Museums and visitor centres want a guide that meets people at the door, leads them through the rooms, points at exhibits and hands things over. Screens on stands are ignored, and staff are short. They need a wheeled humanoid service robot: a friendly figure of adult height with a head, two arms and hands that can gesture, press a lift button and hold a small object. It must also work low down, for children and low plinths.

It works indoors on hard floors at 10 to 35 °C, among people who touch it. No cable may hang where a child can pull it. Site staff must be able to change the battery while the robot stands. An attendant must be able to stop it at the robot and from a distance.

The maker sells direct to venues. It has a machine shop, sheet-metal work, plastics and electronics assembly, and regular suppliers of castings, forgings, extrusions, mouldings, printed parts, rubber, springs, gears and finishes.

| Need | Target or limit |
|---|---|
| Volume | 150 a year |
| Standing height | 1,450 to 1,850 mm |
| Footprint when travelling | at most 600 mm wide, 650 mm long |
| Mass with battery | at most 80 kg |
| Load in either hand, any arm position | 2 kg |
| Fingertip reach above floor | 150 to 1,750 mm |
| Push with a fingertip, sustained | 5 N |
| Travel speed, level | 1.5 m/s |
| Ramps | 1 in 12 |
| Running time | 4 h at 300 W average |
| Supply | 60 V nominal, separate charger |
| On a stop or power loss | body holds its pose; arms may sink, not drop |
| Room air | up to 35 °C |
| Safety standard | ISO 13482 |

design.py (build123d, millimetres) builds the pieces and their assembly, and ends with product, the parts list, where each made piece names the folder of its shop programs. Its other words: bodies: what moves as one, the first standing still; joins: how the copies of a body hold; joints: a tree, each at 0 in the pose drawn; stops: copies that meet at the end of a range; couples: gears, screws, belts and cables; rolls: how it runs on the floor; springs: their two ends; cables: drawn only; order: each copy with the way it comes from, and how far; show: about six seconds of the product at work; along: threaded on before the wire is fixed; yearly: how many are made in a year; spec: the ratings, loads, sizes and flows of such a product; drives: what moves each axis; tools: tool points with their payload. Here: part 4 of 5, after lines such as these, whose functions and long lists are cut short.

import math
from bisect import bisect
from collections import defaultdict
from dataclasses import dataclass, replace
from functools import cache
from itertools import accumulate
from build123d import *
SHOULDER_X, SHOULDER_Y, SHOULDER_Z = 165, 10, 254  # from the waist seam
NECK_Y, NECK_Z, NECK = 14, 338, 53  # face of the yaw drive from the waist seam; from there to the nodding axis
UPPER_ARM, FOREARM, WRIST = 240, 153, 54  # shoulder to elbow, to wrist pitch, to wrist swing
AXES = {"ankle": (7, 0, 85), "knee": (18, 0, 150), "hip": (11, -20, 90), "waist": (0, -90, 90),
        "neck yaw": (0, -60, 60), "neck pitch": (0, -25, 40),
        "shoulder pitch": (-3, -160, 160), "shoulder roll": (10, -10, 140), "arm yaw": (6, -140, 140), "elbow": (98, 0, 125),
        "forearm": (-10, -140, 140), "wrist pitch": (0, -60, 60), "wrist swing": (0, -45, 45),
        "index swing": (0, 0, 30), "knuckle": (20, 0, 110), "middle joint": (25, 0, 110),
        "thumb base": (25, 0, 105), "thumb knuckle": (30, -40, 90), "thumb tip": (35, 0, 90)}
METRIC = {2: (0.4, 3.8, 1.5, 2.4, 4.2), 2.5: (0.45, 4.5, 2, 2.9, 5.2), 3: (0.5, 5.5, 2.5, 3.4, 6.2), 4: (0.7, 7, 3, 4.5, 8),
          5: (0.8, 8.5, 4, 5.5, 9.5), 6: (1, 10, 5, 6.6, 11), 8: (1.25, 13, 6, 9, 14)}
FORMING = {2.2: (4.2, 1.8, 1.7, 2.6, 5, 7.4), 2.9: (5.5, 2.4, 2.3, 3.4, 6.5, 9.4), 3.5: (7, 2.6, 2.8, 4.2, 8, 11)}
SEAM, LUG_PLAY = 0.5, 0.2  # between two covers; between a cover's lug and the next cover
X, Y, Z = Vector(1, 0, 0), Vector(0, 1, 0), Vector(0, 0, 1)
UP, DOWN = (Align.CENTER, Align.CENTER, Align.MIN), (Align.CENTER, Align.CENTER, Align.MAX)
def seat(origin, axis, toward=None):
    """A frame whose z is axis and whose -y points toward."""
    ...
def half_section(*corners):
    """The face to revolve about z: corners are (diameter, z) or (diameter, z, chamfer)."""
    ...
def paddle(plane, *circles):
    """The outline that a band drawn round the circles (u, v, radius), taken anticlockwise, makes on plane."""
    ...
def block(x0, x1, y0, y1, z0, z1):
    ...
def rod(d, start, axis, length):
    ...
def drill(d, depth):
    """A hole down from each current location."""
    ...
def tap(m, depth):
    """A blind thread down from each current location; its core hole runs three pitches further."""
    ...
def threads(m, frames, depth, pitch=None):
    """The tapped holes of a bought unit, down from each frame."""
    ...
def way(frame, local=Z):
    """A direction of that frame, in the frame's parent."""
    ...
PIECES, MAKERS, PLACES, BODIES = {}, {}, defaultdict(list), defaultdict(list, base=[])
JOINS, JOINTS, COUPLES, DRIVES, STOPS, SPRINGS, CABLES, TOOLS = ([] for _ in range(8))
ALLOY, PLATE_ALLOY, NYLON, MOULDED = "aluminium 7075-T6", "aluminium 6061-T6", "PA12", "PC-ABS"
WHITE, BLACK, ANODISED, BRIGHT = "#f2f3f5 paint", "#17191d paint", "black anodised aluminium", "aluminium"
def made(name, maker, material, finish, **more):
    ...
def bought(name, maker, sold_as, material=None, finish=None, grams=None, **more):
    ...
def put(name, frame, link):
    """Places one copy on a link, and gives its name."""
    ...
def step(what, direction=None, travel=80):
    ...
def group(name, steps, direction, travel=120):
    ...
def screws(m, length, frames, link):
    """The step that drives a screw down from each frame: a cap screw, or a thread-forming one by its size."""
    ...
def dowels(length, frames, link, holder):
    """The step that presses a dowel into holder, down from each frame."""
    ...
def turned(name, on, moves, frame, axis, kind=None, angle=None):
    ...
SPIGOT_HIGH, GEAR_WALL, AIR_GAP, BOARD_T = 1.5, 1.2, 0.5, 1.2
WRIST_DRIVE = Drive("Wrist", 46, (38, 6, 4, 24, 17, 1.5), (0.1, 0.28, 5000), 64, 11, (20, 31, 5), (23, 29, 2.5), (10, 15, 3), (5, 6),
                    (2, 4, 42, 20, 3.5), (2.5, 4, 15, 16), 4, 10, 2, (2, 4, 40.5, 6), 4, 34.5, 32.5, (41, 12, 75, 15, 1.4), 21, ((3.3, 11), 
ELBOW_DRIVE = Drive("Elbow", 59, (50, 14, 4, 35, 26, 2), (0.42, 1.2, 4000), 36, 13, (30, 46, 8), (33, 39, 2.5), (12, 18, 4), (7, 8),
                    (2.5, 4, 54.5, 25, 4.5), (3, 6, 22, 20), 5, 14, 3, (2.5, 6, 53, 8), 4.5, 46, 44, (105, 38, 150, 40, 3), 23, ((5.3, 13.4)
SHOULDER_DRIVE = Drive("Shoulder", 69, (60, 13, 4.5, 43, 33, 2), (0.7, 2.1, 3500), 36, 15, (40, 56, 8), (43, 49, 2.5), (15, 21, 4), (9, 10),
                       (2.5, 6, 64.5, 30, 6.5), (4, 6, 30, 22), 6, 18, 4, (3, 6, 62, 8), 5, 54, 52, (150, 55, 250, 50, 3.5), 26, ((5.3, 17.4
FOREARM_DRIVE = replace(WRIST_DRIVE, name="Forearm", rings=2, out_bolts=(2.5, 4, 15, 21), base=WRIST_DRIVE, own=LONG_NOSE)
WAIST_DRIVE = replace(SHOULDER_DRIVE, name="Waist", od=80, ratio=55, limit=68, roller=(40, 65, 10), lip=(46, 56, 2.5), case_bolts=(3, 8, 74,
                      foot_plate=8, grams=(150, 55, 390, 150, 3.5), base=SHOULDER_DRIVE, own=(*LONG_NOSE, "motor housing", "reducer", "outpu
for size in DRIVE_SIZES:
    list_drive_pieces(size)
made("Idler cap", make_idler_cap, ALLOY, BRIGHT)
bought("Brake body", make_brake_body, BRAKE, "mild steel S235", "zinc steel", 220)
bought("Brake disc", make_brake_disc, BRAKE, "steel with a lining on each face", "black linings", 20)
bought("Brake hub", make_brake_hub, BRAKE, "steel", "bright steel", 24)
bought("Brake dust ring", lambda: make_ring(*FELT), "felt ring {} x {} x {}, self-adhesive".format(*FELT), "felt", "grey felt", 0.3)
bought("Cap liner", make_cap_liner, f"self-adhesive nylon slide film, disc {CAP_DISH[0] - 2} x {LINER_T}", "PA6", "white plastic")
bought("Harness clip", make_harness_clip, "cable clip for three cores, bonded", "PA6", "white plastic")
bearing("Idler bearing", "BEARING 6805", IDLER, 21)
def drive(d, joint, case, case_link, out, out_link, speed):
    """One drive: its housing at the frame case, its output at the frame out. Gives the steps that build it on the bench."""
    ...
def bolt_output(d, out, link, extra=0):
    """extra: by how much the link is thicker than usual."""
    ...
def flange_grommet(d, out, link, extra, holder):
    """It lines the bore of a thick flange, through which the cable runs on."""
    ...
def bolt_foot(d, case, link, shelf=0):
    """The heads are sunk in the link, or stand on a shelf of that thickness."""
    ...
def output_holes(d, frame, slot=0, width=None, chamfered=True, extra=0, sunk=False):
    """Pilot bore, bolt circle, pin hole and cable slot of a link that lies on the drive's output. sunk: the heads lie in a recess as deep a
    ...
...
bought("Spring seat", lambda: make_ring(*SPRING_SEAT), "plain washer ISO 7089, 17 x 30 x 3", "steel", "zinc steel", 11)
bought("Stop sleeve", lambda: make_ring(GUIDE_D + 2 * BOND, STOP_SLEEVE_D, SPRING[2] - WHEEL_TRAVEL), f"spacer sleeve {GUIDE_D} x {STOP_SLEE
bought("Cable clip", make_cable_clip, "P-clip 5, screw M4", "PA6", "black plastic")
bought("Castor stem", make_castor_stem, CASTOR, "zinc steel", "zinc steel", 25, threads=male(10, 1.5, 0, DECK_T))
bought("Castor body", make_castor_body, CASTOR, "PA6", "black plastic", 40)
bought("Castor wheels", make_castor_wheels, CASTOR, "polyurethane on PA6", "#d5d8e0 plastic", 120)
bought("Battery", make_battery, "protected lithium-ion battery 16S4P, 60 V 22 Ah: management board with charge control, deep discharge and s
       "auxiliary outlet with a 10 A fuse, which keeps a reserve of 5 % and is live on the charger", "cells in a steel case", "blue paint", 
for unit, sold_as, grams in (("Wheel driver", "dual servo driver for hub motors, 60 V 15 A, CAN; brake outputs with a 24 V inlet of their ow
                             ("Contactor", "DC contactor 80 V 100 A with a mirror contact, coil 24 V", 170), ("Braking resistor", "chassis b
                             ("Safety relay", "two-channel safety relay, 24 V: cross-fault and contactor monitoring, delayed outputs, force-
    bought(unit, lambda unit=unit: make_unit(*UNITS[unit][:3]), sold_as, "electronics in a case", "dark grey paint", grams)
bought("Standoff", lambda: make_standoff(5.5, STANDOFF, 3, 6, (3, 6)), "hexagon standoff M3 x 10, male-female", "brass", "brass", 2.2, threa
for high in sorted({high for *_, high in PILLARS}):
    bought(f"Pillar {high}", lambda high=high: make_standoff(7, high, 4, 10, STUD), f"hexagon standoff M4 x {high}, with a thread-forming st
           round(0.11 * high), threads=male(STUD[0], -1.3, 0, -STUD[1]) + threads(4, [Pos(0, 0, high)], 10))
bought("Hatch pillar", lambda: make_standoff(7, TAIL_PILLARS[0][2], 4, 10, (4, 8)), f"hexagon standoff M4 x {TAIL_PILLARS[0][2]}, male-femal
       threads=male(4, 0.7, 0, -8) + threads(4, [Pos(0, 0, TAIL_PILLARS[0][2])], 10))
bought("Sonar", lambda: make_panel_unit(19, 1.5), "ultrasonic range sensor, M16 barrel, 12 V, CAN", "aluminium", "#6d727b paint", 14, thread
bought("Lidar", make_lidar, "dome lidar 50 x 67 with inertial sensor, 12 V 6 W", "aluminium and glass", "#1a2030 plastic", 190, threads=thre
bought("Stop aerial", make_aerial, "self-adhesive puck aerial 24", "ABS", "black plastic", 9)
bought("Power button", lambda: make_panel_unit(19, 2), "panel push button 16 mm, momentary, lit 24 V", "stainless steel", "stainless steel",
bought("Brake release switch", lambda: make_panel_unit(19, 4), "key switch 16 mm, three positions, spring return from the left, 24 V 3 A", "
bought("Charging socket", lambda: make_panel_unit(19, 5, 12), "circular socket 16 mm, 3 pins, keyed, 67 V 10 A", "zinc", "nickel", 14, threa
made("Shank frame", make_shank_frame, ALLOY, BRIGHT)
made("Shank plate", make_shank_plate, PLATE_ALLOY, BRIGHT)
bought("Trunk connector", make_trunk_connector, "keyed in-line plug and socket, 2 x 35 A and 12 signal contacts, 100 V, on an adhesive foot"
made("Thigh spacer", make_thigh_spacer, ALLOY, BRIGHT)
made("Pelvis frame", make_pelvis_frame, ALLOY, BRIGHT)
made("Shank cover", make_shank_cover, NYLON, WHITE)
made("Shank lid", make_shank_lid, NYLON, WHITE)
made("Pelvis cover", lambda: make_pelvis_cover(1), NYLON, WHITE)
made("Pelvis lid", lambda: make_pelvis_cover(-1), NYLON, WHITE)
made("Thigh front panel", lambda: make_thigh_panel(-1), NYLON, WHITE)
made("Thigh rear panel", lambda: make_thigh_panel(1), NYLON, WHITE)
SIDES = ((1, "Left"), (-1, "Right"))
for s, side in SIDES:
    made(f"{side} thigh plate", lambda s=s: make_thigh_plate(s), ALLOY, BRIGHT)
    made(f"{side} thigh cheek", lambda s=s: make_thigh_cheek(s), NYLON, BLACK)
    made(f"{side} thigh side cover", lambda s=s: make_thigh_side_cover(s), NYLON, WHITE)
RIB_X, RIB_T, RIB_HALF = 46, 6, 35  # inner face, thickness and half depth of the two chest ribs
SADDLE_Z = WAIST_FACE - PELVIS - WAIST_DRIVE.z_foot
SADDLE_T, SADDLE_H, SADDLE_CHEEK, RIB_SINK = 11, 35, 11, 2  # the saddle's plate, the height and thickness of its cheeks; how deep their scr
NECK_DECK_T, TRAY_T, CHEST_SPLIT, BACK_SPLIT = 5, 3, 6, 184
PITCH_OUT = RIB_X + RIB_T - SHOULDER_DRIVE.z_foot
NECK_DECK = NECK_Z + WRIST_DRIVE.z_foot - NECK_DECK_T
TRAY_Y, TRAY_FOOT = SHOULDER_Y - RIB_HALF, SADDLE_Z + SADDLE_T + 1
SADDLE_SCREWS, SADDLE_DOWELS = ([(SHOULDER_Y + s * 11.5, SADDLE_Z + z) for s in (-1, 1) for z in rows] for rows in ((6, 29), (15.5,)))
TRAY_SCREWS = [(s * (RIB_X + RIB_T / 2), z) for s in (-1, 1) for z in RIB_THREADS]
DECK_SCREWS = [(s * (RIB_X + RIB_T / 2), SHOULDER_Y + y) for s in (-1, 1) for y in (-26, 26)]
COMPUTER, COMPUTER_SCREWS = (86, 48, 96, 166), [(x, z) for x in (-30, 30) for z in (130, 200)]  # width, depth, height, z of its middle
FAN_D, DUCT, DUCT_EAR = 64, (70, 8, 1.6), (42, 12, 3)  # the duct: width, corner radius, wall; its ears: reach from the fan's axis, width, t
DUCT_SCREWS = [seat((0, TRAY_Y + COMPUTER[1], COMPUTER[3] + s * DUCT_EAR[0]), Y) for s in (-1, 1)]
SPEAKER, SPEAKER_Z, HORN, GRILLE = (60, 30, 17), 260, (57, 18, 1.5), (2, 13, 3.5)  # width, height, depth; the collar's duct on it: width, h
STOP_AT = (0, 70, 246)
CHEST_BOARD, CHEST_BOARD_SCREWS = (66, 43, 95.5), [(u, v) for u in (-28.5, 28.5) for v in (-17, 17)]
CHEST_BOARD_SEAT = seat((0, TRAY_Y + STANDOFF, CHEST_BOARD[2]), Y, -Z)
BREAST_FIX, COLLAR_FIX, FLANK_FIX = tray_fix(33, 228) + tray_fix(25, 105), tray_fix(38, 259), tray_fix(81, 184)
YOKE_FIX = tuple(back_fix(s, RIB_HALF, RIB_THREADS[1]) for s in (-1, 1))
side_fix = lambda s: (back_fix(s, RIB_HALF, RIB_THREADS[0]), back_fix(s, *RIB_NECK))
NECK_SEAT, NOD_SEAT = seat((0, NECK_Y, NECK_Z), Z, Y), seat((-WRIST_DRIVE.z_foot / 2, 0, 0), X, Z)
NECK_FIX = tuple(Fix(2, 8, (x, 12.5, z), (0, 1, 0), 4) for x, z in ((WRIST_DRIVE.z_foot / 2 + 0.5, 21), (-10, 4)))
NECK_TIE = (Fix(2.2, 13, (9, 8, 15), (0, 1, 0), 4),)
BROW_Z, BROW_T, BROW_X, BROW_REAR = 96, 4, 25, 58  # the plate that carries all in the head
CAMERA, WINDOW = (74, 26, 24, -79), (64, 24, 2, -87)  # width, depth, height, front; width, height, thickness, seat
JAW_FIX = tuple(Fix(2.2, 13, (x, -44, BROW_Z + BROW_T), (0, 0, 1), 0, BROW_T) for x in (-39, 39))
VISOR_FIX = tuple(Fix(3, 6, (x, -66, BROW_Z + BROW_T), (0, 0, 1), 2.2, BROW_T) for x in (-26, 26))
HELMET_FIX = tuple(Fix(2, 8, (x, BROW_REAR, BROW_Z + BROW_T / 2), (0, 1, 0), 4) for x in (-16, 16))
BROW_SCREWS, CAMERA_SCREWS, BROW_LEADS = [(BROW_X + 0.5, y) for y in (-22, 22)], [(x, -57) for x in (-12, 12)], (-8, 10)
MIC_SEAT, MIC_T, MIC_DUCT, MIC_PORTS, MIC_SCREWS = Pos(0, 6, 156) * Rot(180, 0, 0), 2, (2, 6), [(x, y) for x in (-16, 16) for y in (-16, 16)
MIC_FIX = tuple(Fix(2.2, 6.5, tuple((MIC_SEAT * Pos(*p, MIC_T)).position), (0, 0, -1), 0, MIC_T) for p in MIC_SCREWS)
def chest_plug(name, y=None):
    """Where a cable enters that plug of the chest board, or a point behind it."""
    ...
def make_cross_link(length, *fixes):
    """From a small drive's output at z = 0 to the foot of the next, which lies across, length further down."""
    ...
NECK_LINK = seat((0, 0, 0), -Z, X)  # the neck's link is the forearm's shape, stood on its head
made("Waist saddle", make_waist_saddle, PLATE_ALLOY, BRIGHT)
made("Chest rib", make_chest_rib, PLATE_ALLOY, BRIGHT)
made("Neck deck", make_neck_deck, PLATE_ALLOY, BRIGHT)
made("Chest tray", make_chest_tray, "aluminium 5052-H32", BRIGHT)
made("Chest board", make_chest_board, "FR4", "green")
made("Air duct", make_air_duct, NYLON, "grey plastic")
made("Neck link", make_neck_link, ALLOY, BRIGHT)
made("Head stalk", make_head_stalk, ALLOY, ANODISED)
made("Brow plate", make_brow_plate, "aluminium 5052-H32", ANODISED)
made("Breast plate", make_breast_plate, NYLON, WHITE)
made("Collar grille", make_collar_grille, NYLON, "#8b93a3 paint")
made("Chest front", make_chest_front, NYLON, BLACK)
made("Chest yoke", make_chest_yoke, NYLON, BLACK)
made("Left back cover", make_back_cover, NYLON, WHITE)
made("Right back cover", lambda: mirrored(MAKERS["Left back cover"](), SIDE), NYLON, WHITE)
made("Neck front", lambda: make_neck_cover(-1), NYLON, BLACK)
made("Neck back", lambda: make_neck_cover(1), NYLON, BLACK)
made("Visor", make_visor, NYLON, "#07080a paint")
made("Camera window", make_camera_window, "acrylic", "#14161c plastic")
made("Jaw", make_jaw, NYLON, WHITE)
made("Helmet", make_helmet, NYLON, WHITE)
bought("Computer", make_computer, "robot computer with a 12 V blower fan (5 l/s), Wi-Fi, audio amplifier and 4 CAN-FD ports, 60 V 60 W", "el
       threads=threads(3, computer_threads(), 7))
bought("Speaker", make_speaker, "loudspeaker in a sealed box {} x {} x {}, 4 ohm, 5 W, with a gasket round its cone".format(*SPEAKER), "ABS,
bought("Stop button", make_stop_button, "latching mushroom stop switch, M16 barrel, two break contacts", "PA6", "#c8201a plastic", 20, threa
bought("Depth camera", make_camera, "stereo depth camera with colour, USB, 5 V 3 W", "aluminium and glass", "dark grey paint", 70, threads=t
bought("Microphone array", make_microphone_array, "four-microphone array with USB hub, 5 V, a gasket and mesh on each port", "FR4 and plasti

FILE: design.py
def torso(chest, waist):
    """The chest's frame with its three drives, computer and covers, and the head. Gives the steps and each shoulder's frames."""
    d, small, shoulders = SHOULDER_DRIVE, WRIST_DRIVE, {}
    here = lambda piece, frame=HOME: put(piece, chest * frame, "chest")
    saddle = here("Waist saddle")
    pins = [dowels(16, [chest * seat((s * (RIB_X + RIB_T - 0.5), y, z), s * X) for y, z in SADDLE_DOWELS], "chest", saddle) for s in (-1, 1)]
    steps = [*group("saddle", [step(saddle), *pins], Z), bolt_foot(WAIST_DRIVE, waist, "chest")]
    wire = lambda size, *points, **more: cable(size, *on("chest", chest, *points), **more)
    for s, side in SIDES:
        name, turn = f"{side.lower()} shoulder", Rot(0, 0, 90 - 90 * s)
        link = turned(f"{name} pitch", "chest", name, chest * Pos(s * SHOULDER_X, SHOULDER_Y, SHOULDER_Z) * turn, -s * X, "shoulder pitch")
        rib = Pos(0, SHOULDER_Y, 0) * turn
        case, out = chest * rib * seat((PITCH_OUT, 0, SHOULDER_Z), X, -Z), link * seat((PITCH_OUT - SHOULDER_X, 0, 0), X, -s * Y)
        steps += [*group(f"{name} rib", [step(here("Chest rib", rib)), *group(f"{name} pitch drive", drive(d, f"{name} pitch", case, "chest", out, name, 180), s * X),
                                         bolt_foot(d, case, "chest")], s * X),
                  screws(5, 12, [chest * seat((s * (RIB_X + RIB_T - RIB_SINK), y, z), s * X) for y, z in SADDLE_SCREWS], "chest")]
        shoulders[s] = link, case, out
        wire(2, (s * 24, SHOULDER_Y, 214), (s * 24, SHOULDER_Y, SHOULDER_Z - 14), (s * (RIB_X + 1.5), SHOULDER_Y, SHOULDER_Z - 14))
        for outlet, x, z in (("arm", 38, SHOULDER_Z), ("pitch", 42, SHOULDER_Z - 18)):
            outlet = f"{side.lower()} {outlet}"
            wire(2.5, chest_plug(outlet), chest_plug(outlet, 30), (s * x, 30, 128), (s * x, 30, 206), (s * 36, 30, z - 14), (s * 36, SHOULDER_Y + 3, z), (s * (RIB_X + 1.5), SHOULDER_Y + 3, z), finish="red rubber")

    neck = turned("neck yaw", "chest", "neck", chest * Pos(0, NECK_Y, NECK_Z), Z)
    head = turned("neck pitch", "neck", "head", neck * Pos(0, 0, NECK), X)
    yaw, yaw_out, nod, nod_out = chest * NECK_SEAT, neck * seat((0, 0, 0), Z, -X), neck * Pos(0, 0, NECK) * seat(NOD_SEAT.position, X, -Z), head * NOD_SEAT
    steps += [*group("neck deck", [step(here("Neck deck")), *group("neck yaw drive", drive(small, "neck yaw", yaw, "chest", yaw_out, "neck", 180), Z), bolt_foot(small, yaw, "chest")], Z),
              screws(3, 10, [chest * Pos(*p, NECK_DECK + NECK_DECK_T) for p in DECK_SCREWS], "chest")]
    tray, speaker = here("Chest tray"), here("Speaker", seat((0, TRAY_Y - TRAY_T, SPEAKER_Z), -Y))
    JOINS.append([speaker, tray, "glue"])
    from_front = lambda spots: [chest * seat((x, TRAY_Y - TRAY_T, z), -Y) for x, z in spots]
    stop = seat(STOP_AT, Y)
    steps += [*group("computer", [step(tray), step(speaker, -Y, 10), step(here("Computer"), Y), screws(3, 8, from_front(COMPUTER_SCREWS), "chest"),
                                  step(here("Air duct"), Y), screws(3, 8, [chest * f * Pos(0, 0, DUCT_EAR[2]) for f in DUCT_SCREWS], "chest"),
                                  step([here("Standoff", CHEST_BOARD_SEAT * Pos(*p, -STANDOFF)) for p in CHEST_BOARD_SCREWS], Y, 20)], -Y),
              screws(3, 8, from_front(TRAY_SCREWS), "chest"),
              step(here("Chest front"), -Y, 120), step(here("Collar grille"), -Y), step(here("Breast plate"), -Y), fix_screws(FLANK_FIX + COLLAR_FIX + BREAST_FIX, chest, "chest"),
              step(here("Chest board", CHEST_BOARD_SEAT), Y), screws(3, 6, [chest * CHEST_BOARD_SEAT * Pos(*p, WIDE_BOARD_T) for p in CHEST_BOARD_SCREWS], "chest"),
              *group("yoke", [step(here("Chest yoke")), step(here("Stop button", stop), Y, 40), step(here("Panel nut", stop * Pos(0, 0, -6)), -Y, 28)], Y),
              step(here("Left back cover"), X), step(here("Right back cover"), -X), fix_screws(YOKE_FIX + side_fix(1) + side_fix(-1), chest, "chest")]

    at_head = lambda piece, frame=HOME: put(piece, head * frame, "head")
    from_above = lambda spots: [head * Pos(*p, BROW_Z + BROW_T) for p in spots]
    visor, window, cross = at_head("Visor"), at_head("Camera window"), put("Neck link", neck * NECK_LINK, "neck")
    JOINS.append([window, visor, "glue"])
    steps += [step(cross, Z), bolt_output(small, yaw_out, "neck", CROSS_FLANGE), flange_grommet(small, yaw_out, "neck", CROSS_FLANGE, cross),
              *group("neck pitch drive", drive(small, "neck pitch", nod, "neck", nod_out, "head", 180), X), bolt_foot(small, nod, "neck"),
              step(at_head("Head stalk"), X), bolt_output(small, nod_out, "head"),
              step(put("Neck front", neck, "neck"), -Y), step(put("Neck back", neck, "neck"), Y), fix_screws(NECK_FIX, neck, "neck"), fix_screws(NECK_TIE, neck, "neck"),
              step(at_head("Brow plate"), Z), screws(3, 10, from_above(BROW_SCREWS), "head"),
              step(at_head("Jaw"), -Y, 150), fix_screws(JAW_FIX, head, "head"), step(at_head("Depth camera"), -Y), screws(3, 8, from_above(CAMERA_SCREWS), "head"),
              *group("visor", [step(visor), step(window, -Y, 20)], Vector(0, -1, 0), 160), fix_screws(VISOR_FIX, head, "head"),
              *group("helmet", [step(at_head("Helmet")), step(at_head("Microphone array", MIC_SEAT), -Z, 30), fix_screws(MIC_FIX, head, "head")], Vector(0, 1, 0.3).normalized(), 200),
              fix_screws(HELMET_FIX, head, "head")]

    under, top = (COMPUTER[3] + s * COMPUTER[2] / 2 for s in (-1, 1))
    for inlet in ("standing in", "stop in"):
        wire(2, (0, 12, SADDLE_Z + 30), chest_plug(inlet, 12), chest_plug(inlet, -10.5))
    wire(2, chest_plug("computer"), chest_plug("computer", 16), (10, 16, under), finish="red rubber")
    wire(2.5, chest_plug("waist"), chest_plug("waist", 21), (14, 18, SADDLE_Z + 18), (6, 18, SADDLE_Z + 3), finish="red rubber")
    wire(1.2, (-6, 16, under), (-13, 15, SADDLE_Z + 16), (-13, 15, SADDLE_Z + 2))
    wire(2, chest_plug("neck"), chest_plug("neck", 35), (-42, 35, 128), (-42, 35, 208), (-20, 35, 244), (-3, NECK_Y + 11, NECK_DECK - 14), (-3, NECK_Y + 11, NECK_DECK + 2), finish="red rubber")
    wire(2.5, (0, 4, top), (0, 4, NECK_DECK + 1))
    wire(3, chest_plug("stop button"), chest_plug("stop button", 40), (-38.5, 40, 126), (-38.5, 40, 208), (0, 29, 224), (0, 29, STOP_AT[2]), (0, STOP_AT[1] - 28, STOP_AT[2]))
    wire(2, (0, -12, top), (0, -12, SPEAKER_Z), (0, TRAY_Y - TRAY_T, SPEAKER_Z))
    cable(2.5, *through_tube(small, yaw, "chest", yaw_out, "neck", 11), *on("neck", neck, (WRIST_DRIVE.z_foot / 2 - BOARD_RUN, 0, 22)), *from_board(small, nod, "neck"))
    # Two leads pass the brow plate, and have a bight under the array, so that the helmet comes off
    (x, y), (_, v, under) = BROW_LEADS, (MIC_SEAT * Pos(0, 0, 6)).position
    to_array = lambda u: ((u, y, BROW_Z + 16), (u, 50, BROW_Z + 18), (u, 50, under - 16), (u, v, under - 14), (u, v, under))
    cable(2.5, *through_tube(small, nod, "neck", nod_out, "head"), *on("head", head, (26.2, 0, 46), (x + 2, y, 76), *to_array(x + 2)))
    cable(2.5, *on("head", head, (x - 2, CAMERA[3] + CAMERA[1], BROW_Z - CAMERA[2] / 2), (x - 2, y, BROW_Z - CAMERA[2] / 2), *to_array(x - 2)))
    return steps, shoulders


# ---------------------------------------------------------------- Hands: twelve like actuators each
# In a hand's frame -z runs to the finger tips and +x is its back; t = 1 has the thumb at -y. Each finger joint bends about its y, toward -x.
KNUCKLE_Z, FINGER_PITCH, FINGER_W, FINGER_R = -117, 20.5, 19, 8.5
PHALANX, TIP, METACARPAL, SWING_BACK = 42, 37, 40, 30
SERVO_W, SERVO_R, SERVO_BACK, SERVO_HOLES, HUB_D, KEY = 12, 6.5, 27.5, (14, 22), 9.5, 5
KEY_WAY, SOCKET_PLAY = 0.1, 0.25  # on each side, in the sintered pieces
THUMB_AT, SWING_X = (-10, -30, -46), -15.8
PALM_X, PALM_T, PALM_SPLIT = 6.5, 4, -3  # the plate's face under the actuators
PALM_BOARD, PALM_BOARD_AT, PALM_BOARD_SCREWS = (54, 30), (3.5, 9, -71), (-22.5, 22.5)
FINGERS = {"index": -1.5, "middle": -0.5, "ring": 0.5, "little": 1.5}
HAND_OUT = seat((-WRIST_DRIVE.z_foot / 2, 0, 0), X, -Z)
HAND_FIX = (Fix(2.2, 13, (PALM_X, 14, -49), (-1, 0, 0), 3, PALM_T), Fix(2.2, 13, (PALM_X, 27, -49), (-1, 0, 0), 3, PALM_T))


def make_finger_actuator():
    with BuildPart() as case:
        add(prism(FRONT, symmetric((0, -SERVO_R), (SERVO_R, -SERVO_R, SERVO_R - 0.1), (SERVO_R, SERVO_BACK), (0, SERVO_BACK)), -SERVO_W / 2, SERVO_W / 2))
        add([rod(HUB_D + 0.1, (0, -7, 0), Y, 14), rod(2, (-7, 0, SERVO_HOLES[0]), X, 14), rod(2, (0, -7, SERVO_HOLES[1]), Y, 14)], mode=Mode.SUBTRACT)
    return case.part


def key_way(grow=0, half=12):
    return block(-KEY / 2 - grow, KEY / 2 + grow, -half, half, -KEY / 2 - grow, KEY / 2 + grow)


def make_finger_output():
    with BuildPart() as hub:
        add(rod(HUB_D, (0, -SERVO_W / 2 - 0.2, 0), Y, SERVO_W + 0.4))
        add(key_way(), mode=Mode.SUBTRACT)
    return hub.part


def make_drive_key():
    with BuildPart() as key:
        add(key_way(half=9))
    return key.part


def make_flat_screw():
    with BuildPart() as screw:
        revolve(half_section((0, 0), (3.8, 0), (3.8, -0.3), (2, -1.2), (2, -6, 0.25), (0, -6)), Axis.Z)
        with Locations((0, 0, 0)):
            drill(1.5, 0.8)
    return screw.part


def fork():
    """The slot for the actuator that carries a phalanx, and its key way."""
    gap = SERVO_W / 2 + 0.45
    return [prism(FRONT, ((12, 12), (12, -7.5), (0, -7.5), (-12, -12), (-12, 12)), -gap, gap), key_way(KEY_WAY)]


def socket(frame):
    """The pocket for the actuator of the next joint, with its countersunk screw."""
    w = SERVO_W / 2 + SOCKET_PLAY
    with BuildPart(mode=Mode.PRIVATE) as sink:
        revolve(half_section((0, 3), (4.4, 3), (4.4, 0), (2.4, -1), (2.4, -3), (0, -3)), Axis.Z)
    return [frame * block(-SERVO_R - 2 * SOCKET_PLAY, SERVO_R, -w, w, 0, SERVO_BACK + 2 * SOCKET_PLAY), frame * seat((FINGER_R, 0, SERVO_HOLES[0]), X) * sink.part]


def finger_blank(corners, round_by=3):
    """A finger's side view, with its long edges rounded."""
    half = FINGER_W / 2
    return prism(FRONT, corners, -half, half) & prism(Plane.XY, symmetric((0, -half), (FINGER_R + 0.01, -half, round_by), (FINGER_R + 0.01, half, round_by), (0, half)), -60, 20)


ROOT = ((-FINGER_R, FINGER_R, FINGER_R - 0.1), (FINGER_R, FINGER_R, FINGER_R - 0.1))
LEAD_WAY = (-6, -2, -1.5, 1.5, -7, -16)


def make_phalanx():
    with BuildPart() as phalanx:
        add(finger_blank((*ROOT, (FINGER_R, 9.3 - PHALANX), (0, 9.6 - PHALANX), (-FINGER_R, 12.8 - PHALANX))))
        for cut in (*fork(), *socket(Pos(0, 0, -PHALANX)), block(*LEAD_WAY)):
            add(cut, mode=Mode.SUBTRACT)
    return phalanx.part


def make_finger_cap():
    with BuildPart() as cap:
        add(block(FINGER_R, FINGER_R + 1.6, -8.5, 8.5, -2, 3 - PHALANX))
        fillet(cap.edges().filter_by(Axis.X), 3)
        chamfer(cap.faces().sort_by(Axis.X)[-1].edges(), 0.8)
    return cap.part


TIP_SIDE = (*ROOT, (FINGER_R, -18, 30), (4.5, -TIP, 4.5), (-7, -TIP, 6.5), (-FINGER_R, -18, 30))
PAD_ROOM = (-12, -3, -12, 12, -13, -50)


def finger_tip():
    return finger_blank(TIP_SIDE, 4.5) & prism(SIDE, symmetric((0, 12), (12, 12), (10, -16), (8.5, -TIP - 0.5, 7.5), (0, -TIP - 0.5)), -12, 12)


def make_finger_tip():
    with BuildPart() as tip:
        add(finger_tip())
        for cut in (*fork(), block(*PAD_ROOM), block(*LEAD_WAY)):
            add(cut, mode=Mode.SUBTRACT)
    return tip.part


def make_touch_pad():
    with BuildPart() as pad:
        add(finger_tip() & block(*PAD_ROOM))
    return pad.part


def make_metacarpal():
    with BuildPart() as link:
        add(finger_blank((*ROOT, (FINGER_R, 10.4 - METACARPAL), (-FINGER_R, 10.4 - METACARPAL))))
        for cut in (*fork(), *socket(Pos(0, 0, -METACARPAL) * Rot(0, 0, 90)), *socket(Pos(0, 0, -METACARPAL) * Rot(0, 0, -90)), block(*LEAD_WAY)):
            add(cut, mode=Mode.SUBTRACT)
    return link.part


def make_index_cradle():
    """About the swing axis: it holds the index finger's first actuator above a fork on the swing actuator.
    A wedge, which the curled finger just clears, carries the grip's moment to the fork's far cheek."""
    low, gap, half, r = SWING_X - FINGER_W / 2, SERVO_W / 2 + 0.45, FINGER_W / 2, 7.5
    with BuildPart() as cradle:
        side = ((low, r), (-SERVO_R - 0.1, r), (-SERVO_R - 0.1, -3), (FINGER_R, -3), (FINGER_R, 9.3 - SWING_BACK), (0, 9.6 - SWING_BACK), (-FINGER_R, 12.8 - SWING_BACK), (low, -11))
        add(prism(FRONT, side, -half, half) & prism(SIDE, symmetric((0, r), (r, r, r - 0.1), (r, 0), (half, -3), (half, -SWING_BACK), (0, -SWING_BACK)), low, FINGER_R))
        for cut in (block(SWING_X - gap, SWING_X + gap, -12, 12, 12, -7.2), Pos(SWING_X, 0, 0) * Rot(0, 0, 90) * key_way(KEY_WAY, 10), *socket(Pos(0, 0, -SWING_BACK))):
            add(cut, mode=Mode.SUBTRACT)
    return cradle.part


def palm_screws():
    """(y, z, length) of the screws that hold the palm's five actuators from the back."""
    return [(k * FINGER_PITCH, KNUCKLE_Z + SERVO_HOLES[0], 10) for k in list(FINGERS.values())[1:]] + [
        (THUMB_AT[1] + SERVO_HOLES[0], THUMB_AT[2], 20), (FINGERS["index"] * FINGER_PITCH, KNUCKLE_Z + SWING_BACK + SERVO_HOLES[1], 25)]


def make_palm_frame():
    face, back, index, lip = -WRIST_DRIVE.z_foot / 2, PALM_X + PALM_T, FINGERS["index"] * FINGER_PITCH, 1.5
    w, r, thumb_z, end = SERVO_W / 2 + 0.05, SERVO_R + 0.05, THUMB_AT[2], KNUCKLE_Z + 10.5
    with BuildPart() as palm:
        add(prism(SIDE, symmetric((0, 12.5), (12.5, 12.5, 12.4), (12.5, -35), (0, -35)), face, face + WRIST_DRIVE.out_plate))
        add(block(PALM_X, face, -12.5, 12.5, -29.5, -35))
        add(prism(SIDE, ((12.5, -29.5), (12.5, -36, 5.5), (33, -42, 6), (38.3, -75, 30), (38.3, end), (-17.8, end), (-17.8, -76, 5.5), (index - 8.5, -76), (index - 8.5, -60),
                         (-20, -56, 5.5), (-20, -36), (-12.5, -36), (-12.5, -29.5)), PALM_X, back))
        for k in list(FINGERS.values())[1:]:  # each actuator lies between two lips
            add([block(PALM_X - lip, PALM_X, k * FINGER_PITCH + s * w, k * FINGER_PITCH + s * (w + 1.5), end, end + 14) for s in (-1, 1)])
        add(block(THUMB_AT[0] + SERVO_R - lip, PALM_X, -20, -7, thumb_z - w - 2, thumb_z + w + 2))
        add(block(-20, THUMB_AT[0] + SERVO_R, -21, 0, thumb_z - w, thumb_z + w), mode=Mode.SUBTRACT)
        add(block(SWING_X + SERVO_W / 2 - lip, PALM_X, index - 8.5, index + 8.5, -61, -76))
        add(block(-30, SWING_X + SERVO_W / 2, index - r, index + r, -50, -80), mode=Mode.SUBTRACT)
        x, y, z = PALM_BOARD_AT
        for u in PALM_BOARD_SCREWS:
            add(rod(5, (x, y + u, z), X, PALM_X - x))
            add(rod(2, (x, y + u, z), X, back - x), mode=Mode.SUBTRACT)
        add(prism(SIDE, symmetric((0, 0), (3.25, 0), (3.25, -48, 3.2), (0, -48)), 0, 30), mode=Mode.SUBTRACT)  # cable slot
        output_holes(WRIST_DRIVE, HAND_OUT)
        for y, z, _ in palm_screws():
            add(rod(METRIC[2][3], (back, y, z), -X, 30), mode=Mode.SUBTRACT)
        add([rod(f.sizes[0], f.at, X, PALM_T) for f in HAND_FIX], mode=Mode.SUBTRACT)
    return palm.part

def make_palm_board():
    with BuildPart() as board:
        Box(*PALM_BOARD, BOARD_T, align=UP)
        with Locations(*[(u, 0, BOARD_T) for u in PALM_BOARD_SCREWS]):
            drill(2.2, BOARD_T)
    return board.part


def hand_cuts():
    """Room for the wrist, the curled fingers, the index finger's cradle and the thumb."""
    inner, (x, y, z) = -WRIST_DRIVE.z_foot / 2 - 0.5, THUMB_AT
    curl = prism(FRONT, ((-5, -120), (-5, KNUCKLE_Z + 13), (-35, KNUCKLE_Z + 24), (-35, -120)), -60, 60)
    swing = prism(SIDE, ((-30, -80), (-40, -80), (-42.2, -83.5), (-50, -83.5), (-50, -120), (-30, -120)), -27, 9.5)
    return [rod(59, (inner, 0, 0), -X, 60), block(-50, inner, -60, 60, -21, 40), curl, swing, block(-50, 2, -60, y + 20, z - 11, z + 11)]


def make_hand_back():
    return cover(HAND_SKIN, beyond((PALM_SPLIT, 0, 0), X), posts=HAND_FIX, cuts=hand_cuts())


def make_palm_cover():
    ball = prism(FRONT, ((-7.2, -120), (-7.2, KNUCKLE_Z + 15.6), (-35, KNUCKLE_Z + 25.8), (-35, -120)), -60, 14)  # closes the palm below the fingers
    return cover(HAND_SKIN, beyond((PALM_SPLIT, 0, 0), -X), wells=HAND_FIX, pads=[ball], cuts=hand_cuts())


def sided(name, maker, material, finish):
    made(f"Left {name}", maker, material, finish)
    made(f"Right {name}", lambda: mirrored(MAKERS[f"Left {name}"]()), material, finish)


sided("palm frame", make_palm_frame, ALLOY, ANODISED)
sided("hand back", make_hand_back, NYLON, WHITE)
sided("palm cover", make_palm_cover, NYLON, BLACK)
made("Palm board", make_palm_board, "FR4", "green")
made("Phalanx", make_phalanx, NYLON, BLACK)
made("Finger cap", make_finger_cap, NYLON, WHITE)
made("Finger tip", make_finger_tip, NYLON, WHITE)
made("Thumb metacarpal", make_metacarpal, NYLON, BLACK)
made("Index cradle", make_index_cradle, NYLON, BLACK)
ACTUATOR = "finger servo actuator 12 x 13 x 34: coreless motor, planetary and bevel gearbox, encoder and bus driver, 24 V, 0.5 N m, peak 1.3 N m"
bought("Finger actuator", make_finger_actuator, ACTUATOR, "steel and copper", "blackened steel", 24,
       threads=threads(2, [seat((SERVO_R, 0, SERVO_HOLES[0]), X)], 2 * SERVO_R) + threads(2, [seat((0, SERVO_W / 2, SERVO_HOLES[1]), Y)], SERVO_W))
bought("Finger actuator output", make_finger_output, ACTUATOR, "steel", "bright steel", 3)
bought("Drive key", make_drive_key, "square key steel 5 x 5 x 18", "steel C45", "bright steel", 3.5)
bought("Touch pad", make_touch_pad, "tactile finger tip sensor, 120 points", "silicone on a flexible board", "black rubber", 2)
bought("Flat screw M2x6", make_flat_screw, "countersunk screw ISO 14581 M2 x 6", "steel", "blackened steel", 0.17, threads=male(2, 0.4, -1.2, -6))


def finger_joint(name, kind, parent, frame, piece, angle=None, piece_at=None):
    """An actuator on parent at frame, and the piece that it turns. Gives the moved frame, the actuator's copies, the piece, and the key."""
    moved = turned(name, parent, name, frame, Y, kind, angle)
    actuator = [put("Finger actuator", frame, parent), put("Finger actuator output", moved, name)]
    link, key = put(piece, moved * (piece_at or HOME), name), put("Drive key", moved, name)
    JOINS.append([key, link, "glue"])
    DRIVES.append({"joint": name, "by": actuator, "rated": 0.5, "peak": 1.3, "speed": 180, "brake": False})
    return moved, actuator, link, key


def socketed(actuator, frame, link, face=FINGER_R):
    return [step(actuator, way(frame, -Z), 30), step(put("Flat screw M2x6", frame * seat((face, 0, SERVO_HOLES[0]), X), link), way(frame, X), 8)]


def finger_lead(parent, frame, link, moved, end=SERVO_BACK - METACARPAL):
    """The bus lead from one actuator's nose to the next actuator or the touch pad, in the piece that it turns."""
    cable(0.8, *on(parent, frame, (-7, 0, 6)), *on(link, moved, (-7.4, 0, -3.5), (-4, 0, -9), (-4, 0, end)), finish="red rubber")


def finger(name, parent, frame, kinds=("knuckle", "middle joint"), angles=(None, None)):
    """Two joints, built on the bench from the tip inward. Gives the finger's steps."""
    first, second = (f"{name} {k.removeprefix('thumb ')}" for k in kinds)
    near, root, phalanx, root_key = finger_joint(first, kinds[0], parent, frame, "Phalanx", angles[0])
    joint = near * Pos(0, 0, -PHALANX)
    far, middle, tip, tip_key = finger_joint(second, kinds[1], first, joint, "Finger tip", angles[1])
    cap, pad = put("Finger cap", near, first), put("Touch pad", far, second)
    JOINS.extend([[cap, phalanx, "glue"], [pad, tip, "glue"]])
    finger_lead(parent, frame, first, near, SERVO_BACK - PHALANX)
    finger_lead(first, joint, second, far, PAD_ROOM[4])
    return [step(phalanx), *socketed(middle, joint, first), step(tip, way(far, -Z), 20), step(tip_key, way(far, Y), 20), step(pad, way(far, -X), 10), step(cap, way(near, X), 10),
            step(root, way(near, Z), 20), step(root_key, way(near, Y), 20)]


def hand(side, t, frame, straight=()):
    """Palm, four fingers and thumb, without the covers."""
    n = side.lower()
    palm, out, distal = f"{n} hand", way(frame, -X), way(frame, -Z)
    steps = [step(put(f"{side} palm frame", frame, palm))]
    for name, k in FINGERS.items():
        knuckle, angles = frame * Pos(0, t * k * FINGER_PITCH, KNUCKLE_Z), (0, 0) if name in straight else (None, None)
        if name == "index":
            swing, turn = f"{n} index swing", Rot(0, 0, 90 * t)  # its whole swing lies on the side away from the middle finger
            moved, actuator, cradle, key = finger_joint(swing, "index swing", palm, knuckle * Pos(SWING_X, 0, SWING_BACK) * turn, "Index cradle", piece_at=turn.inverse() * Pos(-SWING_X, 0, 0))
            bench = [step(cradle), step(actuator, -distal, 20), step(key, out, 20), *group(f"{n} index", finger(f"{n} index", swing, knuckle), distal, 30), socketed([], knuckle, swing)[1]]
            steps += group(swing, bench, out, 30)
        else:
            steps += group(f"{n} {name}", finger(f"{n} {name}", palm, knuckle, angles=angles), out, 30)
        start, end = KNUCKLE_Z + SERVO_BACK + 3.5, KNUCKLE_Z + SERVO_BACK
        if name != "index":
            cable(0.8, *on(palm, frame, (0, t * k * FINGER_PITCH, start + 2), (0, t * k * FINGER_PITCH, end)), finish="red rubber")
    x, y, z = THUMB_AT
    base, name = frame * Location(Plane((x, t * y, z), x_dir=X, z_dir=t * Y)), f"{n} thumb base"
    moved, actuator, metacarpal, key = finger_joint(name, "thumb base", palm, base, "Thumb metacarpal")
    knuckle = moved * Pos(0, 0, -METACARPAL) * Rot(0, 0, -90 * t)
    finger_lead(palm, base, name, moved)
    steps += group(name, [step(metacarpal), *group(f"{n} thumb", finger(f"{n} thumb", name, knuckle, ("thumb knuckle", "thumb tip")), way(knuckle, -Z), 30), socketed([], knuckle, name)[1],
                          step(actuator, way(moved, Z), 20), step(key, way(moved, Y), 20)], out, 30)
    for length in (10, 20, 25):
        steps.append(screws(2, length, [frame * seat((PALM_X + PALM_T, t * y, z), X) for y, z, size in palm_screws() if size == length], palm))
    x, y, z = PALM_BOARD_AT
    board = frame * seat((x, t * y, z), -X, -Z)
    index = t * FINGERS["index"] * FINGER_PITCH
    cable(0.8, *on(palm, frame, (0, -t * 15, -82), (0, index, -82)), *on(f"{n} index swing", frame, (0, index, KNUCKLE_Z + SERVO_BACK)), finish="red rubber")
    cable(0.8, *on(palm, frame, (0, -t * 4, -61), (0, -t * 14, -66), (SWING_X, -t * 14, -66), (SWING_X, index + t * SERVO_R, -70)), finish="red rubber")
    # The thumb's base shares the plug of the index finger's swing; the lead of its two outer joints passes it by
    cable(0.8, *on(palm, frame, (0, t * 21, -60), (-5, t * 17, -60), (-8, t * 4, -57), (-14, -t * 10, -55), (-17.5, -t * 18, -52)), *on(palm, base, (-7, 0, 6)), finish="red rubber")
    cable(0.8, *on(palm, frame, (0, -t * 2, -61), (THUMB_AT[0], t * 4, THUMB_AT[2]), (THUMB_AT[0], t * (THUMB_AT[1] + SERVO_BACK), THUMB_AT[2])), finish="red rubber")
    return steps + [step(put("Palm board", board, palm), out, 30), screws(2, 5, [board * Pos(u, 0, BOARD_T) for u in PALM_BOARD_SCREWS], palm)]


# ---------------------------------------------------------------- Arms
# In an arm's frames -z runs to the hand and +x is the outer side; s = 1, the left arm, has its front at -y.
ROLL_OUT, ELBOW_OUT, WRIST_OUT = 26, 26, -WRIST_DRIVE.z_foot / 2  # output faces from the limb's axis
YAW_FOOT, TWIST_FOOT = -42.5, -37  # feet of the arm yaw drive below the shoulder, and of the forearm drive below the elbow
YAW_OUT, TWIST_OUT = YAW_FOOT + ELBOW_DRIVE.z_foot, TWIST_FOOT + FOREARM_DRIVE.z_foot
ROLL_FOOT, ELBOW_FOOT = -SHOULDER_DRIVE.z_foot - ROLL_OUT, ELBOW_OUT + ELBOW_DRIVE.z_foot
SPAR, CRANK, CAP_Z = (16, 24, 14), (-172, -191), -203  # the upper arm's spar: inner and outer x, half width; its crank; top of the elbow cap
SHELF_T, HEEL, BACKING = 7, 5, 3  # an angle bracket's shelf, and the heel that cradles its upper drive; what thickens a link's cheek outward
SHOULDER_CHEEK, ELBOW_CHEEK, WRIST_CHEEK = (d.out_plate + BACKING for d in (SHOULDER_DRIVE, ELBOW_DRIVE, WRIST_DRIVE))
UPPER_FLANGE, CROSS_FLANGE = 10, 4  # by how much the flanges of upper arm and cross link are thicker than usual
SHOULDER_FIX = tuple(Fix(2.2, 16, (x, ROLL_FOOT + SHOULDER_DRIVE.foot_plate, -29), (0, 1, 0), 1.4, SHOULDER_DRIVE.foot_plate + HEEL) for x in (-26, 26))
SHOULDER_CAP_FIX = tuple(Fix(2.5, 8, (x, -ROLL_OUT - SHOULDER_CHEEK, -19), (0, -1, 0), 1.5, SHOULDER_CHEEK) for x in (-11.5, 11.5))
COWL_FIX = tuple(Fix(2, 8, (x, -ROLL_OUT - 3, -47.8), (x / 21, 0, 0), 3) for x in (-21, 21))
COWL_SEAT = Rot(0, 90, 0)
UPPER_ARM_FIX = tuple(Fix(3, 8, (20, SPAR[2], z), (0, 1, 0), 3) for z in (-124, -160))
UPPER_ARM_TIE = tuple(Fix(2.2, 13, (-12, 12, z), (0, 1, 0), 4) for z in (-124, -165))
ELBOW_CAP_FIX = tuple(Fix(2, 6, (ELBOW_OUT + ELBOW_CHEEK, y, 24 - UPPER_ARM), (1, 0, 0), 1.5, ELBOW_CHEEK) for y in (-8.5, 8.5))
ELBOW_FIX = tuple(Fix(2.2, 16, (ELBOW_FOOT - ELBOW_DRIVE.foot_plate, y, -25.5), (-1, 0, 0), 1.4, ELBOW_DRIVE.foot_plate + HEEL) for y in (-22.5, 22.5))
FOREARM_FIX = tuple(Fix(2.2, 16, (x, WRIST_OUT + WRIST_DRIVE.foot_plate, -16), (0, 1, 0), 1.6, WRIST_DRIVE.foot_plate + HEEL) for x in (-7.5, 7.5))
WRIST_FIX = (Fix(2.2, 13, (-WRIST_OUT - 4, 18.5, -34), (-1, 0, 0), 1.4, 4),)
WRIST_STAY = (Fix(2, 6, (-WRIST_OUT - 4, -21, -39), (-1, 0, 0), 1.5),)
WRIST_SPLIT, WRIST_LUGS = -5, ((24.2, 30, -48, -38), (-3, 3, -77.8, -85), (-24, -35, 15, 22))  # the lugs: from and to in y and in z
ARM_CONNECTOR, CONNECTOR_AT = (4.4, 7.5, 16), 20  # its size; from the output's axis to its middle, in the link's cable slot
WRIST_SLOTS = Vector(-0.45, 0, -0.9), Vector(0, -0.45, 0.9)
moved_down = lambda fixes, by: tuple(Fix(f.m, f.length, (*f.at[:2], f.at[2] + by), f.axis, f.floor, f.grip) for f in fixes)


def make_shoulder_link():
    d = SHOULDER_DRIVE
    face, t = PITCH_OUT - SHOULDER_X, d.out_plate
    with BuildPart() as link:
        with BuildSketch(FRONT.offset(ROLL_OUT)) as side:
            Circle(26)
            Rectangle(-face, 42, align=(Align.MAX, Align.CENTER))
            fillet([v for v in side.vertices() if abs(abs(v.Y) - 21) < 0.01 and v.X > face + 1], 9)
        extrude(amount=SHOULDER_CHEEK)
        with BuildSketch(SIDE.offset(face)):
            Circle(21)
            Rectangle(ROLL_OUT, 42, align=(Align.MAX, Align.CENTER))
        extrude(amount=t)
        add(block(face, face + t + 8, -ROLL_OUT, -18, -21, 21))  # haunch
        output_holes(d, seat((face, 0, 0), X, -Y), 14)
        output_holes(d, seat((0, -ROLL_OUT, 0), -Y, -X), extra=BACKING, sunk=True)
        cable_slot(seat((0, -17, 0), -Y, -X), 47.6, 4.5, 20)
        fix_holes(*SHOULDER_CAP_FIX, *moved_down(SHOULDER_CAP_FIX, -2 * SHOULDER_CAP_FIX[0].at[2]))  # the same link serves both arms
        with Locations(*[COWL_SEAT * f.frame() for f in COWL_FIX]):
            tap(2, 6)
    return link.part


def make_angle_bracket(big, small, foot, shelf, ear, width):
    """From the foot of a drive that lies along y to the foot of the next, which hangs below it. ear: (x, z) of its cover screws."""
    with BuildPart() as bracket:
        back, (x, z) = FRONT.offset(-foot), ear
        side = paddle(back, (0, 0, big.foot_d / 2), (-x, z, 3.6), (3 - width, shelf + 3, 3), (width - 3, shelf + 3, 3), (x, z, 3.6))
        extrude(side, big.foot_plate, dir=Y)
        add((Solid.extrude(side, -Y * HEEL) & block(-60, 60, 0, 60, shelf, z + 5)) - rod(big.od + 1, (0, 0, 0), Y, 60))
        with BuildSketch(Plane.XY.offset(shelf)):
            Circle(small.foot_d / 2)
            Rectangle(2 * width - 6, foot, align=(Align.CENTER, Align.MIN))
        extrude(amount=SHELF_T)
        add(block(-30, 30, 0.7 - ROLL_OUT, -40, shelf + small.foot_plate, 0), mode=Mode.SUBTRACT)  # clear of the cap
        foot_holes(big, seat((0, foot + big.z_foot, 0), -Y, -Z), 2 - shelf)
        foot_holes(small, seat((0, 0, shelf + small.z_foot), -Z, Y), foot + 1, SHELF_T + 1, sunk=False)
        add([rod(FORMING[2.2][3], (s * x, foot - HEEL, z), Y, big.foot_plate + HEEL) for s in (-1, 1)], mode=Mode.SUBTRACT)
    return bracket.part


def make_shoulder_bracket():
    return make_angle_bracket(SHOULDER_DRIVE, ELBOW_DRIVE, ROLL_FOOT, YAW_FOOT, SHOULDER_FIX[1].at[::2], 23)


def make_elbow_bracket():
    return make_angle_bracket(ELBOW_DRIVE, FOREARM_DRIVE, -ELBOW_FOOT, TWIST_FOOT, ELBOW_FIX[1].at[1:], 21)


def make_upper_arm_link():
    d, (inner, outer, half) = ELBOW_DRIVE, SPAR
    with BuildPart() as link:
        with BuildSketch(SIDE.offset(ELBOW_OUT)) as side:
            with Locations((0, -UPPER_ARM)):
                Circle(17)
                Rectangle(2 * half, CRANK[0] + UPPER_ARM, align=(Align.CENTER, Align.MIN))
            fillet([v for v in side.vertices() if abs(abs(v.X) - half) < 0.01 and v.Y < CRANK[1]], 9)
        extrude(amount=ELBOW_CHEEK)
        add([block(inner, ELBOW_OUT, -half, half, *CRANK), block(inner, outer, -half, half, YAW_OUT, CRANK[0])])
        with BuildSketch(Plane.XY.offset(YAW_OUT)):
            Circle(half + 0.8)
            Rectangle(inner, 2 * half, align=(Align.MIN, Align.CENTER))
        extrude(amount=-d.out_plate - UPPER_FLANGE)
        output_holes(d, seat((0, 0, YAW_OUT), -Z, X), extra=UPPER_FLANGE)
        output_holes(d, seat((ELBOW_OUT, 0, -UPPER_ARM), X, Z), extra=BACKING, sunk=True)
        add(prism(SIDE, symmetric((0, -UPPER_ARM), (2.25, -UPPER_ARM), (2.25, -156, 2.2), (0, -156)), 0, 40), mode=Mode.SUBTRACT)  # cable slot
        for s in (-1, 1):  # the same link serves both arms
            with Locations(*[f.frame(s=s) for f in UPPER_ARM_FIX]):
                tap(3, 6)
        fix_holes(*ELBOW_CAP_FIX)
    return link.part


def make_forearm_link():
    return make_cross_link(FOREARM + TWIST_OUT, *FOREARM_FIX)


def make_wrist_link():
    d, edge, cheek = WRIST_DRIVE, WRIST_OUT + WRIST_DRIVE.foot_plate, seat((0, -WRIST_OUT, 0), -Y, WRIST_SLOTS[0])
    with BuildPart() as link:
        extrude(paddle(FRONT.offset(WRIST_OUT), (0, 0, 12.5), (-19, -28, 3), (-19, -41, 3), (3, -42, 3)), WRIST_CHEEK, dir=-Y)
        extrude(paddle(SIDE.offset(-WRIST_OUT), (0, -WRIST, d.foot_d / 2), (*WRIST_FIX[0].at[1:], 3.6), (3 - edge, -31.4, 3), (3 - edge, -45, 3)), d.foot_plate, dir=-X)
        add(prism(SIDE, ((-edge, -28.4), (-WRIST_OUT, -28.4), (-WRIST_OUT, -34, 5.5), (-13, -34), (-13, -46), (-edge, -46)), -WRIST_OUT, 0) - rod(d.od + 1, (-30, 0, -WRIST), X, 60))
        output_holes(d, cheek, 29, 6.5, chamfered=False, extra=BACKING, sunk=True)
        foot_holes(d, seat((WRIST_OUT, 0, -WRIST), X, WRIST_SLOTS[1]), 26, width=6.5)
        fix_holes(*WRIST_FIX, *WRIST_STAY)
    return link.part


def open_side(frame, face, radius, bore, *more):
    """Pad and cuts that end a barrel's cover at face along frame's z, with a flat wall round the drive."""
    at = lambda z: (frame * Pos(0, 0, z)).position
    return {"pads": [rod(2 * radius + 3.2, at(face - 1.6), way(frame), 30)], "cuts": [rod(2 * radius, at(face), way(frame), 30), rod(bore + 1, at(face - 10), way(frame), 30), *more]}


def make_shoulder_front():
    face = ROLL_OUT - 0.7
    opening = open_side(seat((0, 0, 0), -Y), face, 38.5, SHOULDER_DRIVE.od, block(-60, 60, -face, -60, -29, 60), rod(ELBOW_DRIVE.foot_d + 1, (0, 0, YAW_FOOT + SHELF_T + 3), -Z, SHELF_T + 6.5))
    return cover(SHOULDER_SKIN, beyond((0, 3, 0), -Y), posts=SHOULDER_FIX, **opening)


def make_shoulder_back():
    return cover(SHOULDER_SKIN, beyond((0, 3, 0), Y), wells=SHOULDER_FIX)


def make_shoulder_cap():
    f = SHOULDER_CAP_FIX[0]
    link = block(-60, 0, -20, -ROLL_OUT - SHOULDER_CHEEK - 0.4, -21.5, 21.5) - rod(f.sizes[2] + 0.2, f.at, f.axis, 5)
    return cover(SHOULDER_SKIN, rod(75, (0, -ROLL_OUT, 0), -Y, 30), wells=SHOULDER_CAP_FIX, cuts=[link])


def make_shoulder_cowl():
    """Between chest and arm; it leaves room for the arm at both ends of its roll."""
    arm_at = [Rot(0, -angle, 0) * block(0, 80, -60, 60, -40.4, 40.4) for angle in AXES["shoulder roll"][1:]]
    return cover(COWL_SKIN, block(-60, 60, -60, 60, -60, 0), wells=COWL_FIX, cuts=[rod(81.6, (0, -60, 0), Y, 120), *arm_at])


def forearm_room(grow, deep=33):
    """What the forearm needs at the end of the elbow's range; it needs more as far as deep from the axis."""
    shape = lambda front: symmetric((0, 60), (39.5 + grow, 60), (39.5 + grow, -front - grow, 12), (0, -front - grow))
    bent = Pos(0, 0, -UPPER_ARM) * Rot(-AXES["elbow"][2], 0, 0) * (prism(Plane.XY, shape(30.5), -140, 0) + prism(Plane.XY, shape(34), -deep - grow, 0))
    return bent + rod(72 + 2 * grow, (-50, 0, -UPPER_ARM), X, 100)


def make_upper_arm_cover(s):
    keep = beyond((0, 0, -130), s * Vector(0.25, 1, -0.12).normalized()) & beyond((0, 0, CAP_Z), Z)
    inner = beyond((ELBOW_OUT - 0.5, 0, 0), -X)
    spar = block(SPAR[0] - 0.4, ELBOW_OUT + ELBOW_CHEEK + 0.4, -SPAR[2] - (4 if s > 0 else 0.4), SPAR[2] + 0.4, CRANK[0] + 0.4, -260)
    fixes = {"wells": UPPER_ARM_FIX + UPPER_ARM_TIE} if s > 0 else {"posts": UPPER_ARM_TIE}
    return cover(UPPER_ARM_SKIN, keep, pads=[(forearm_room(1.6) if s > 0 else forearm_room(1.6, 42)) & inner], cuts=[(forearm_room(0) & inner) + (forearm_room(0) & block(0, 50, -90, -18 if s > 0 else 0, -260, -100)), spar], **fixes)


def make_elbow_cap():
    return cover(UPPER_ARM_SKIN, block(ELBOW_OUT - 0.3, 60, -60, 60, CAP_Z - SEAM / 2, -300), wells=ELBOW_CAP_FIX)


def make_elbow_outer():
    return cover(ELBOW_SKIN, beyond((-3, 0, 0), X), posts=ELBOW_FIX, **open_side(seat((0, 0, 0), X), ELBOW_OUT - 1, 48, ELBOW_DRIVE.od))


def make_elbow_inner():
    return cover(ELBOW_SKIN, beyond((-3, 0, 0), -X), wells=ELBOW_FIX)


def make_forearm_top():
    """Where the skin runs out into the bore round the drive, its rim is faced back to a land."""
    face, flat = WRIST_OUT - 1, 27 - FOREARM
    opening = open_side(seat((0, 0, -FOREARM), -Y), face, 31, WRIST_DRIVE.od, block(-40, 40, -face, -60, flat, -200), block(-40, 40, 1.2 - face, -60, 6 - FOREARM, -200))
    opening["pads"].append(block(-40, 40, FOREARM_SKIN.wall - face, -60, flat + FOREARM_SKIN.wall, flat - 8))
    return cover(FOREARM_SKIN, beyond((0, 3, 0), -Y), posts=moved_down(FOREARM_FIX, TWIST_OUT), **opening)


def make_forearm_bottom():
    return cover(FOREARM_SKIN, beyond((0, 3, 0), Y), wells=moved_down(FOREARM_FIX, TWIST_OUT))


def wrist_top():
    """The flat lid under the forearm's end, and the room above it."""
    cheek = 0.4 - WRIST_OUT
    return block(-21, 50, -13, 50, -20, -29.9), block(-50, 50, cheek, 50, 40, -28.3)


def make_wrist_outer():
    lid, room = wrist_top()
    opening = open_side(seat((0, 0, -WRIST), X), WRIST_OUT - 1, 34, WRIST_DRIVE.od, room)
    return cover(WRIST_SKIN, beyond((WRIST_SPLIT, 0, 0), X), posts=WRIST_FIX, pads=[lid, *opening["pads"]], cuts=opening["cuts"],
                 lugs=[block(WRIST_SPLIT - 4, WRIST_SPLIT + 5, *lug) for lug in WRIST_LUGS])


def make_wrist_inner():
    return cover(WRIST_SKIN, beyond((WRIST_SPLIT, 0, 0), -X), wells=WRIST_FIX + WRIST_STAY, cuts=[wrist_top()[1]])


def make_arm_connector():
    """Plug and socket, mated along z; either half passes the bore of the link."""
    with BuildPart() as connector:
        Box(*ARM_CONNECTOR)
        chamfer(connector.edges().filter_by(Axis.Z), 0.6)
    return connector.part


made("Shoulder link", make_shoulder_link, ALLOY, ANODISED)
made("Shoulder bracket", make_shoulder_bracket, ALLOY, BRIGHT)
made("Upper arm link", make_upper_arm_link, ALLOY, ANODISED)
made("Elbow bracket", make_elbow_bracket, ALLOY, BRIGHT)
made("Forearm link", make_forearm_link, ALLOY, BRIGHT)
sided("wrist link", make_wrist_link, ALLOY, BRIGHT)
made("Shoulder front", make_shoulder_front, NYLON, BLACK)
made("Shoulder back", make_shoulder_back, NYLON, BLACK)
made("Forearm top", make_forearm_top, NYLON, WHITE)
made("Forearm bottom", make_forearm_bottom, NYLON, WHITE)
sided("shoulder cowl", make_shoulder_cowl, NYLON, BLACK)
sided("shoulder cap", make_shoulder_cap, NYLON, BLACK)
sided("upper arm front", lambda: make_upper_arm_cover(-1), NYLON, BLACK)
sided("upper arm panel", lambda: make_upper_arm_cover(1), NYLON, WHITE)
sided("elbow cap", make_elbow_cap, NYLON, WHITE)
sided("elbow outer", make_elbow_outer, NYLON, WHITE)
sided("elbow inner", make_elbow_inner, NYLON, WHITE)
sided("wrist outer", make_wrist_outer, NYLON, WHITE)
sided("wrist inner", make_wrist_inner, NYLON, WHITE)
bought("Arm connector", make_arm_connector, "slim latching in-line plug and socket, 2 x 8 A and 2 signal contacts, 100 V; the socket has an adhesive flank", "PA6 and brass", "black plastic", 1.5)
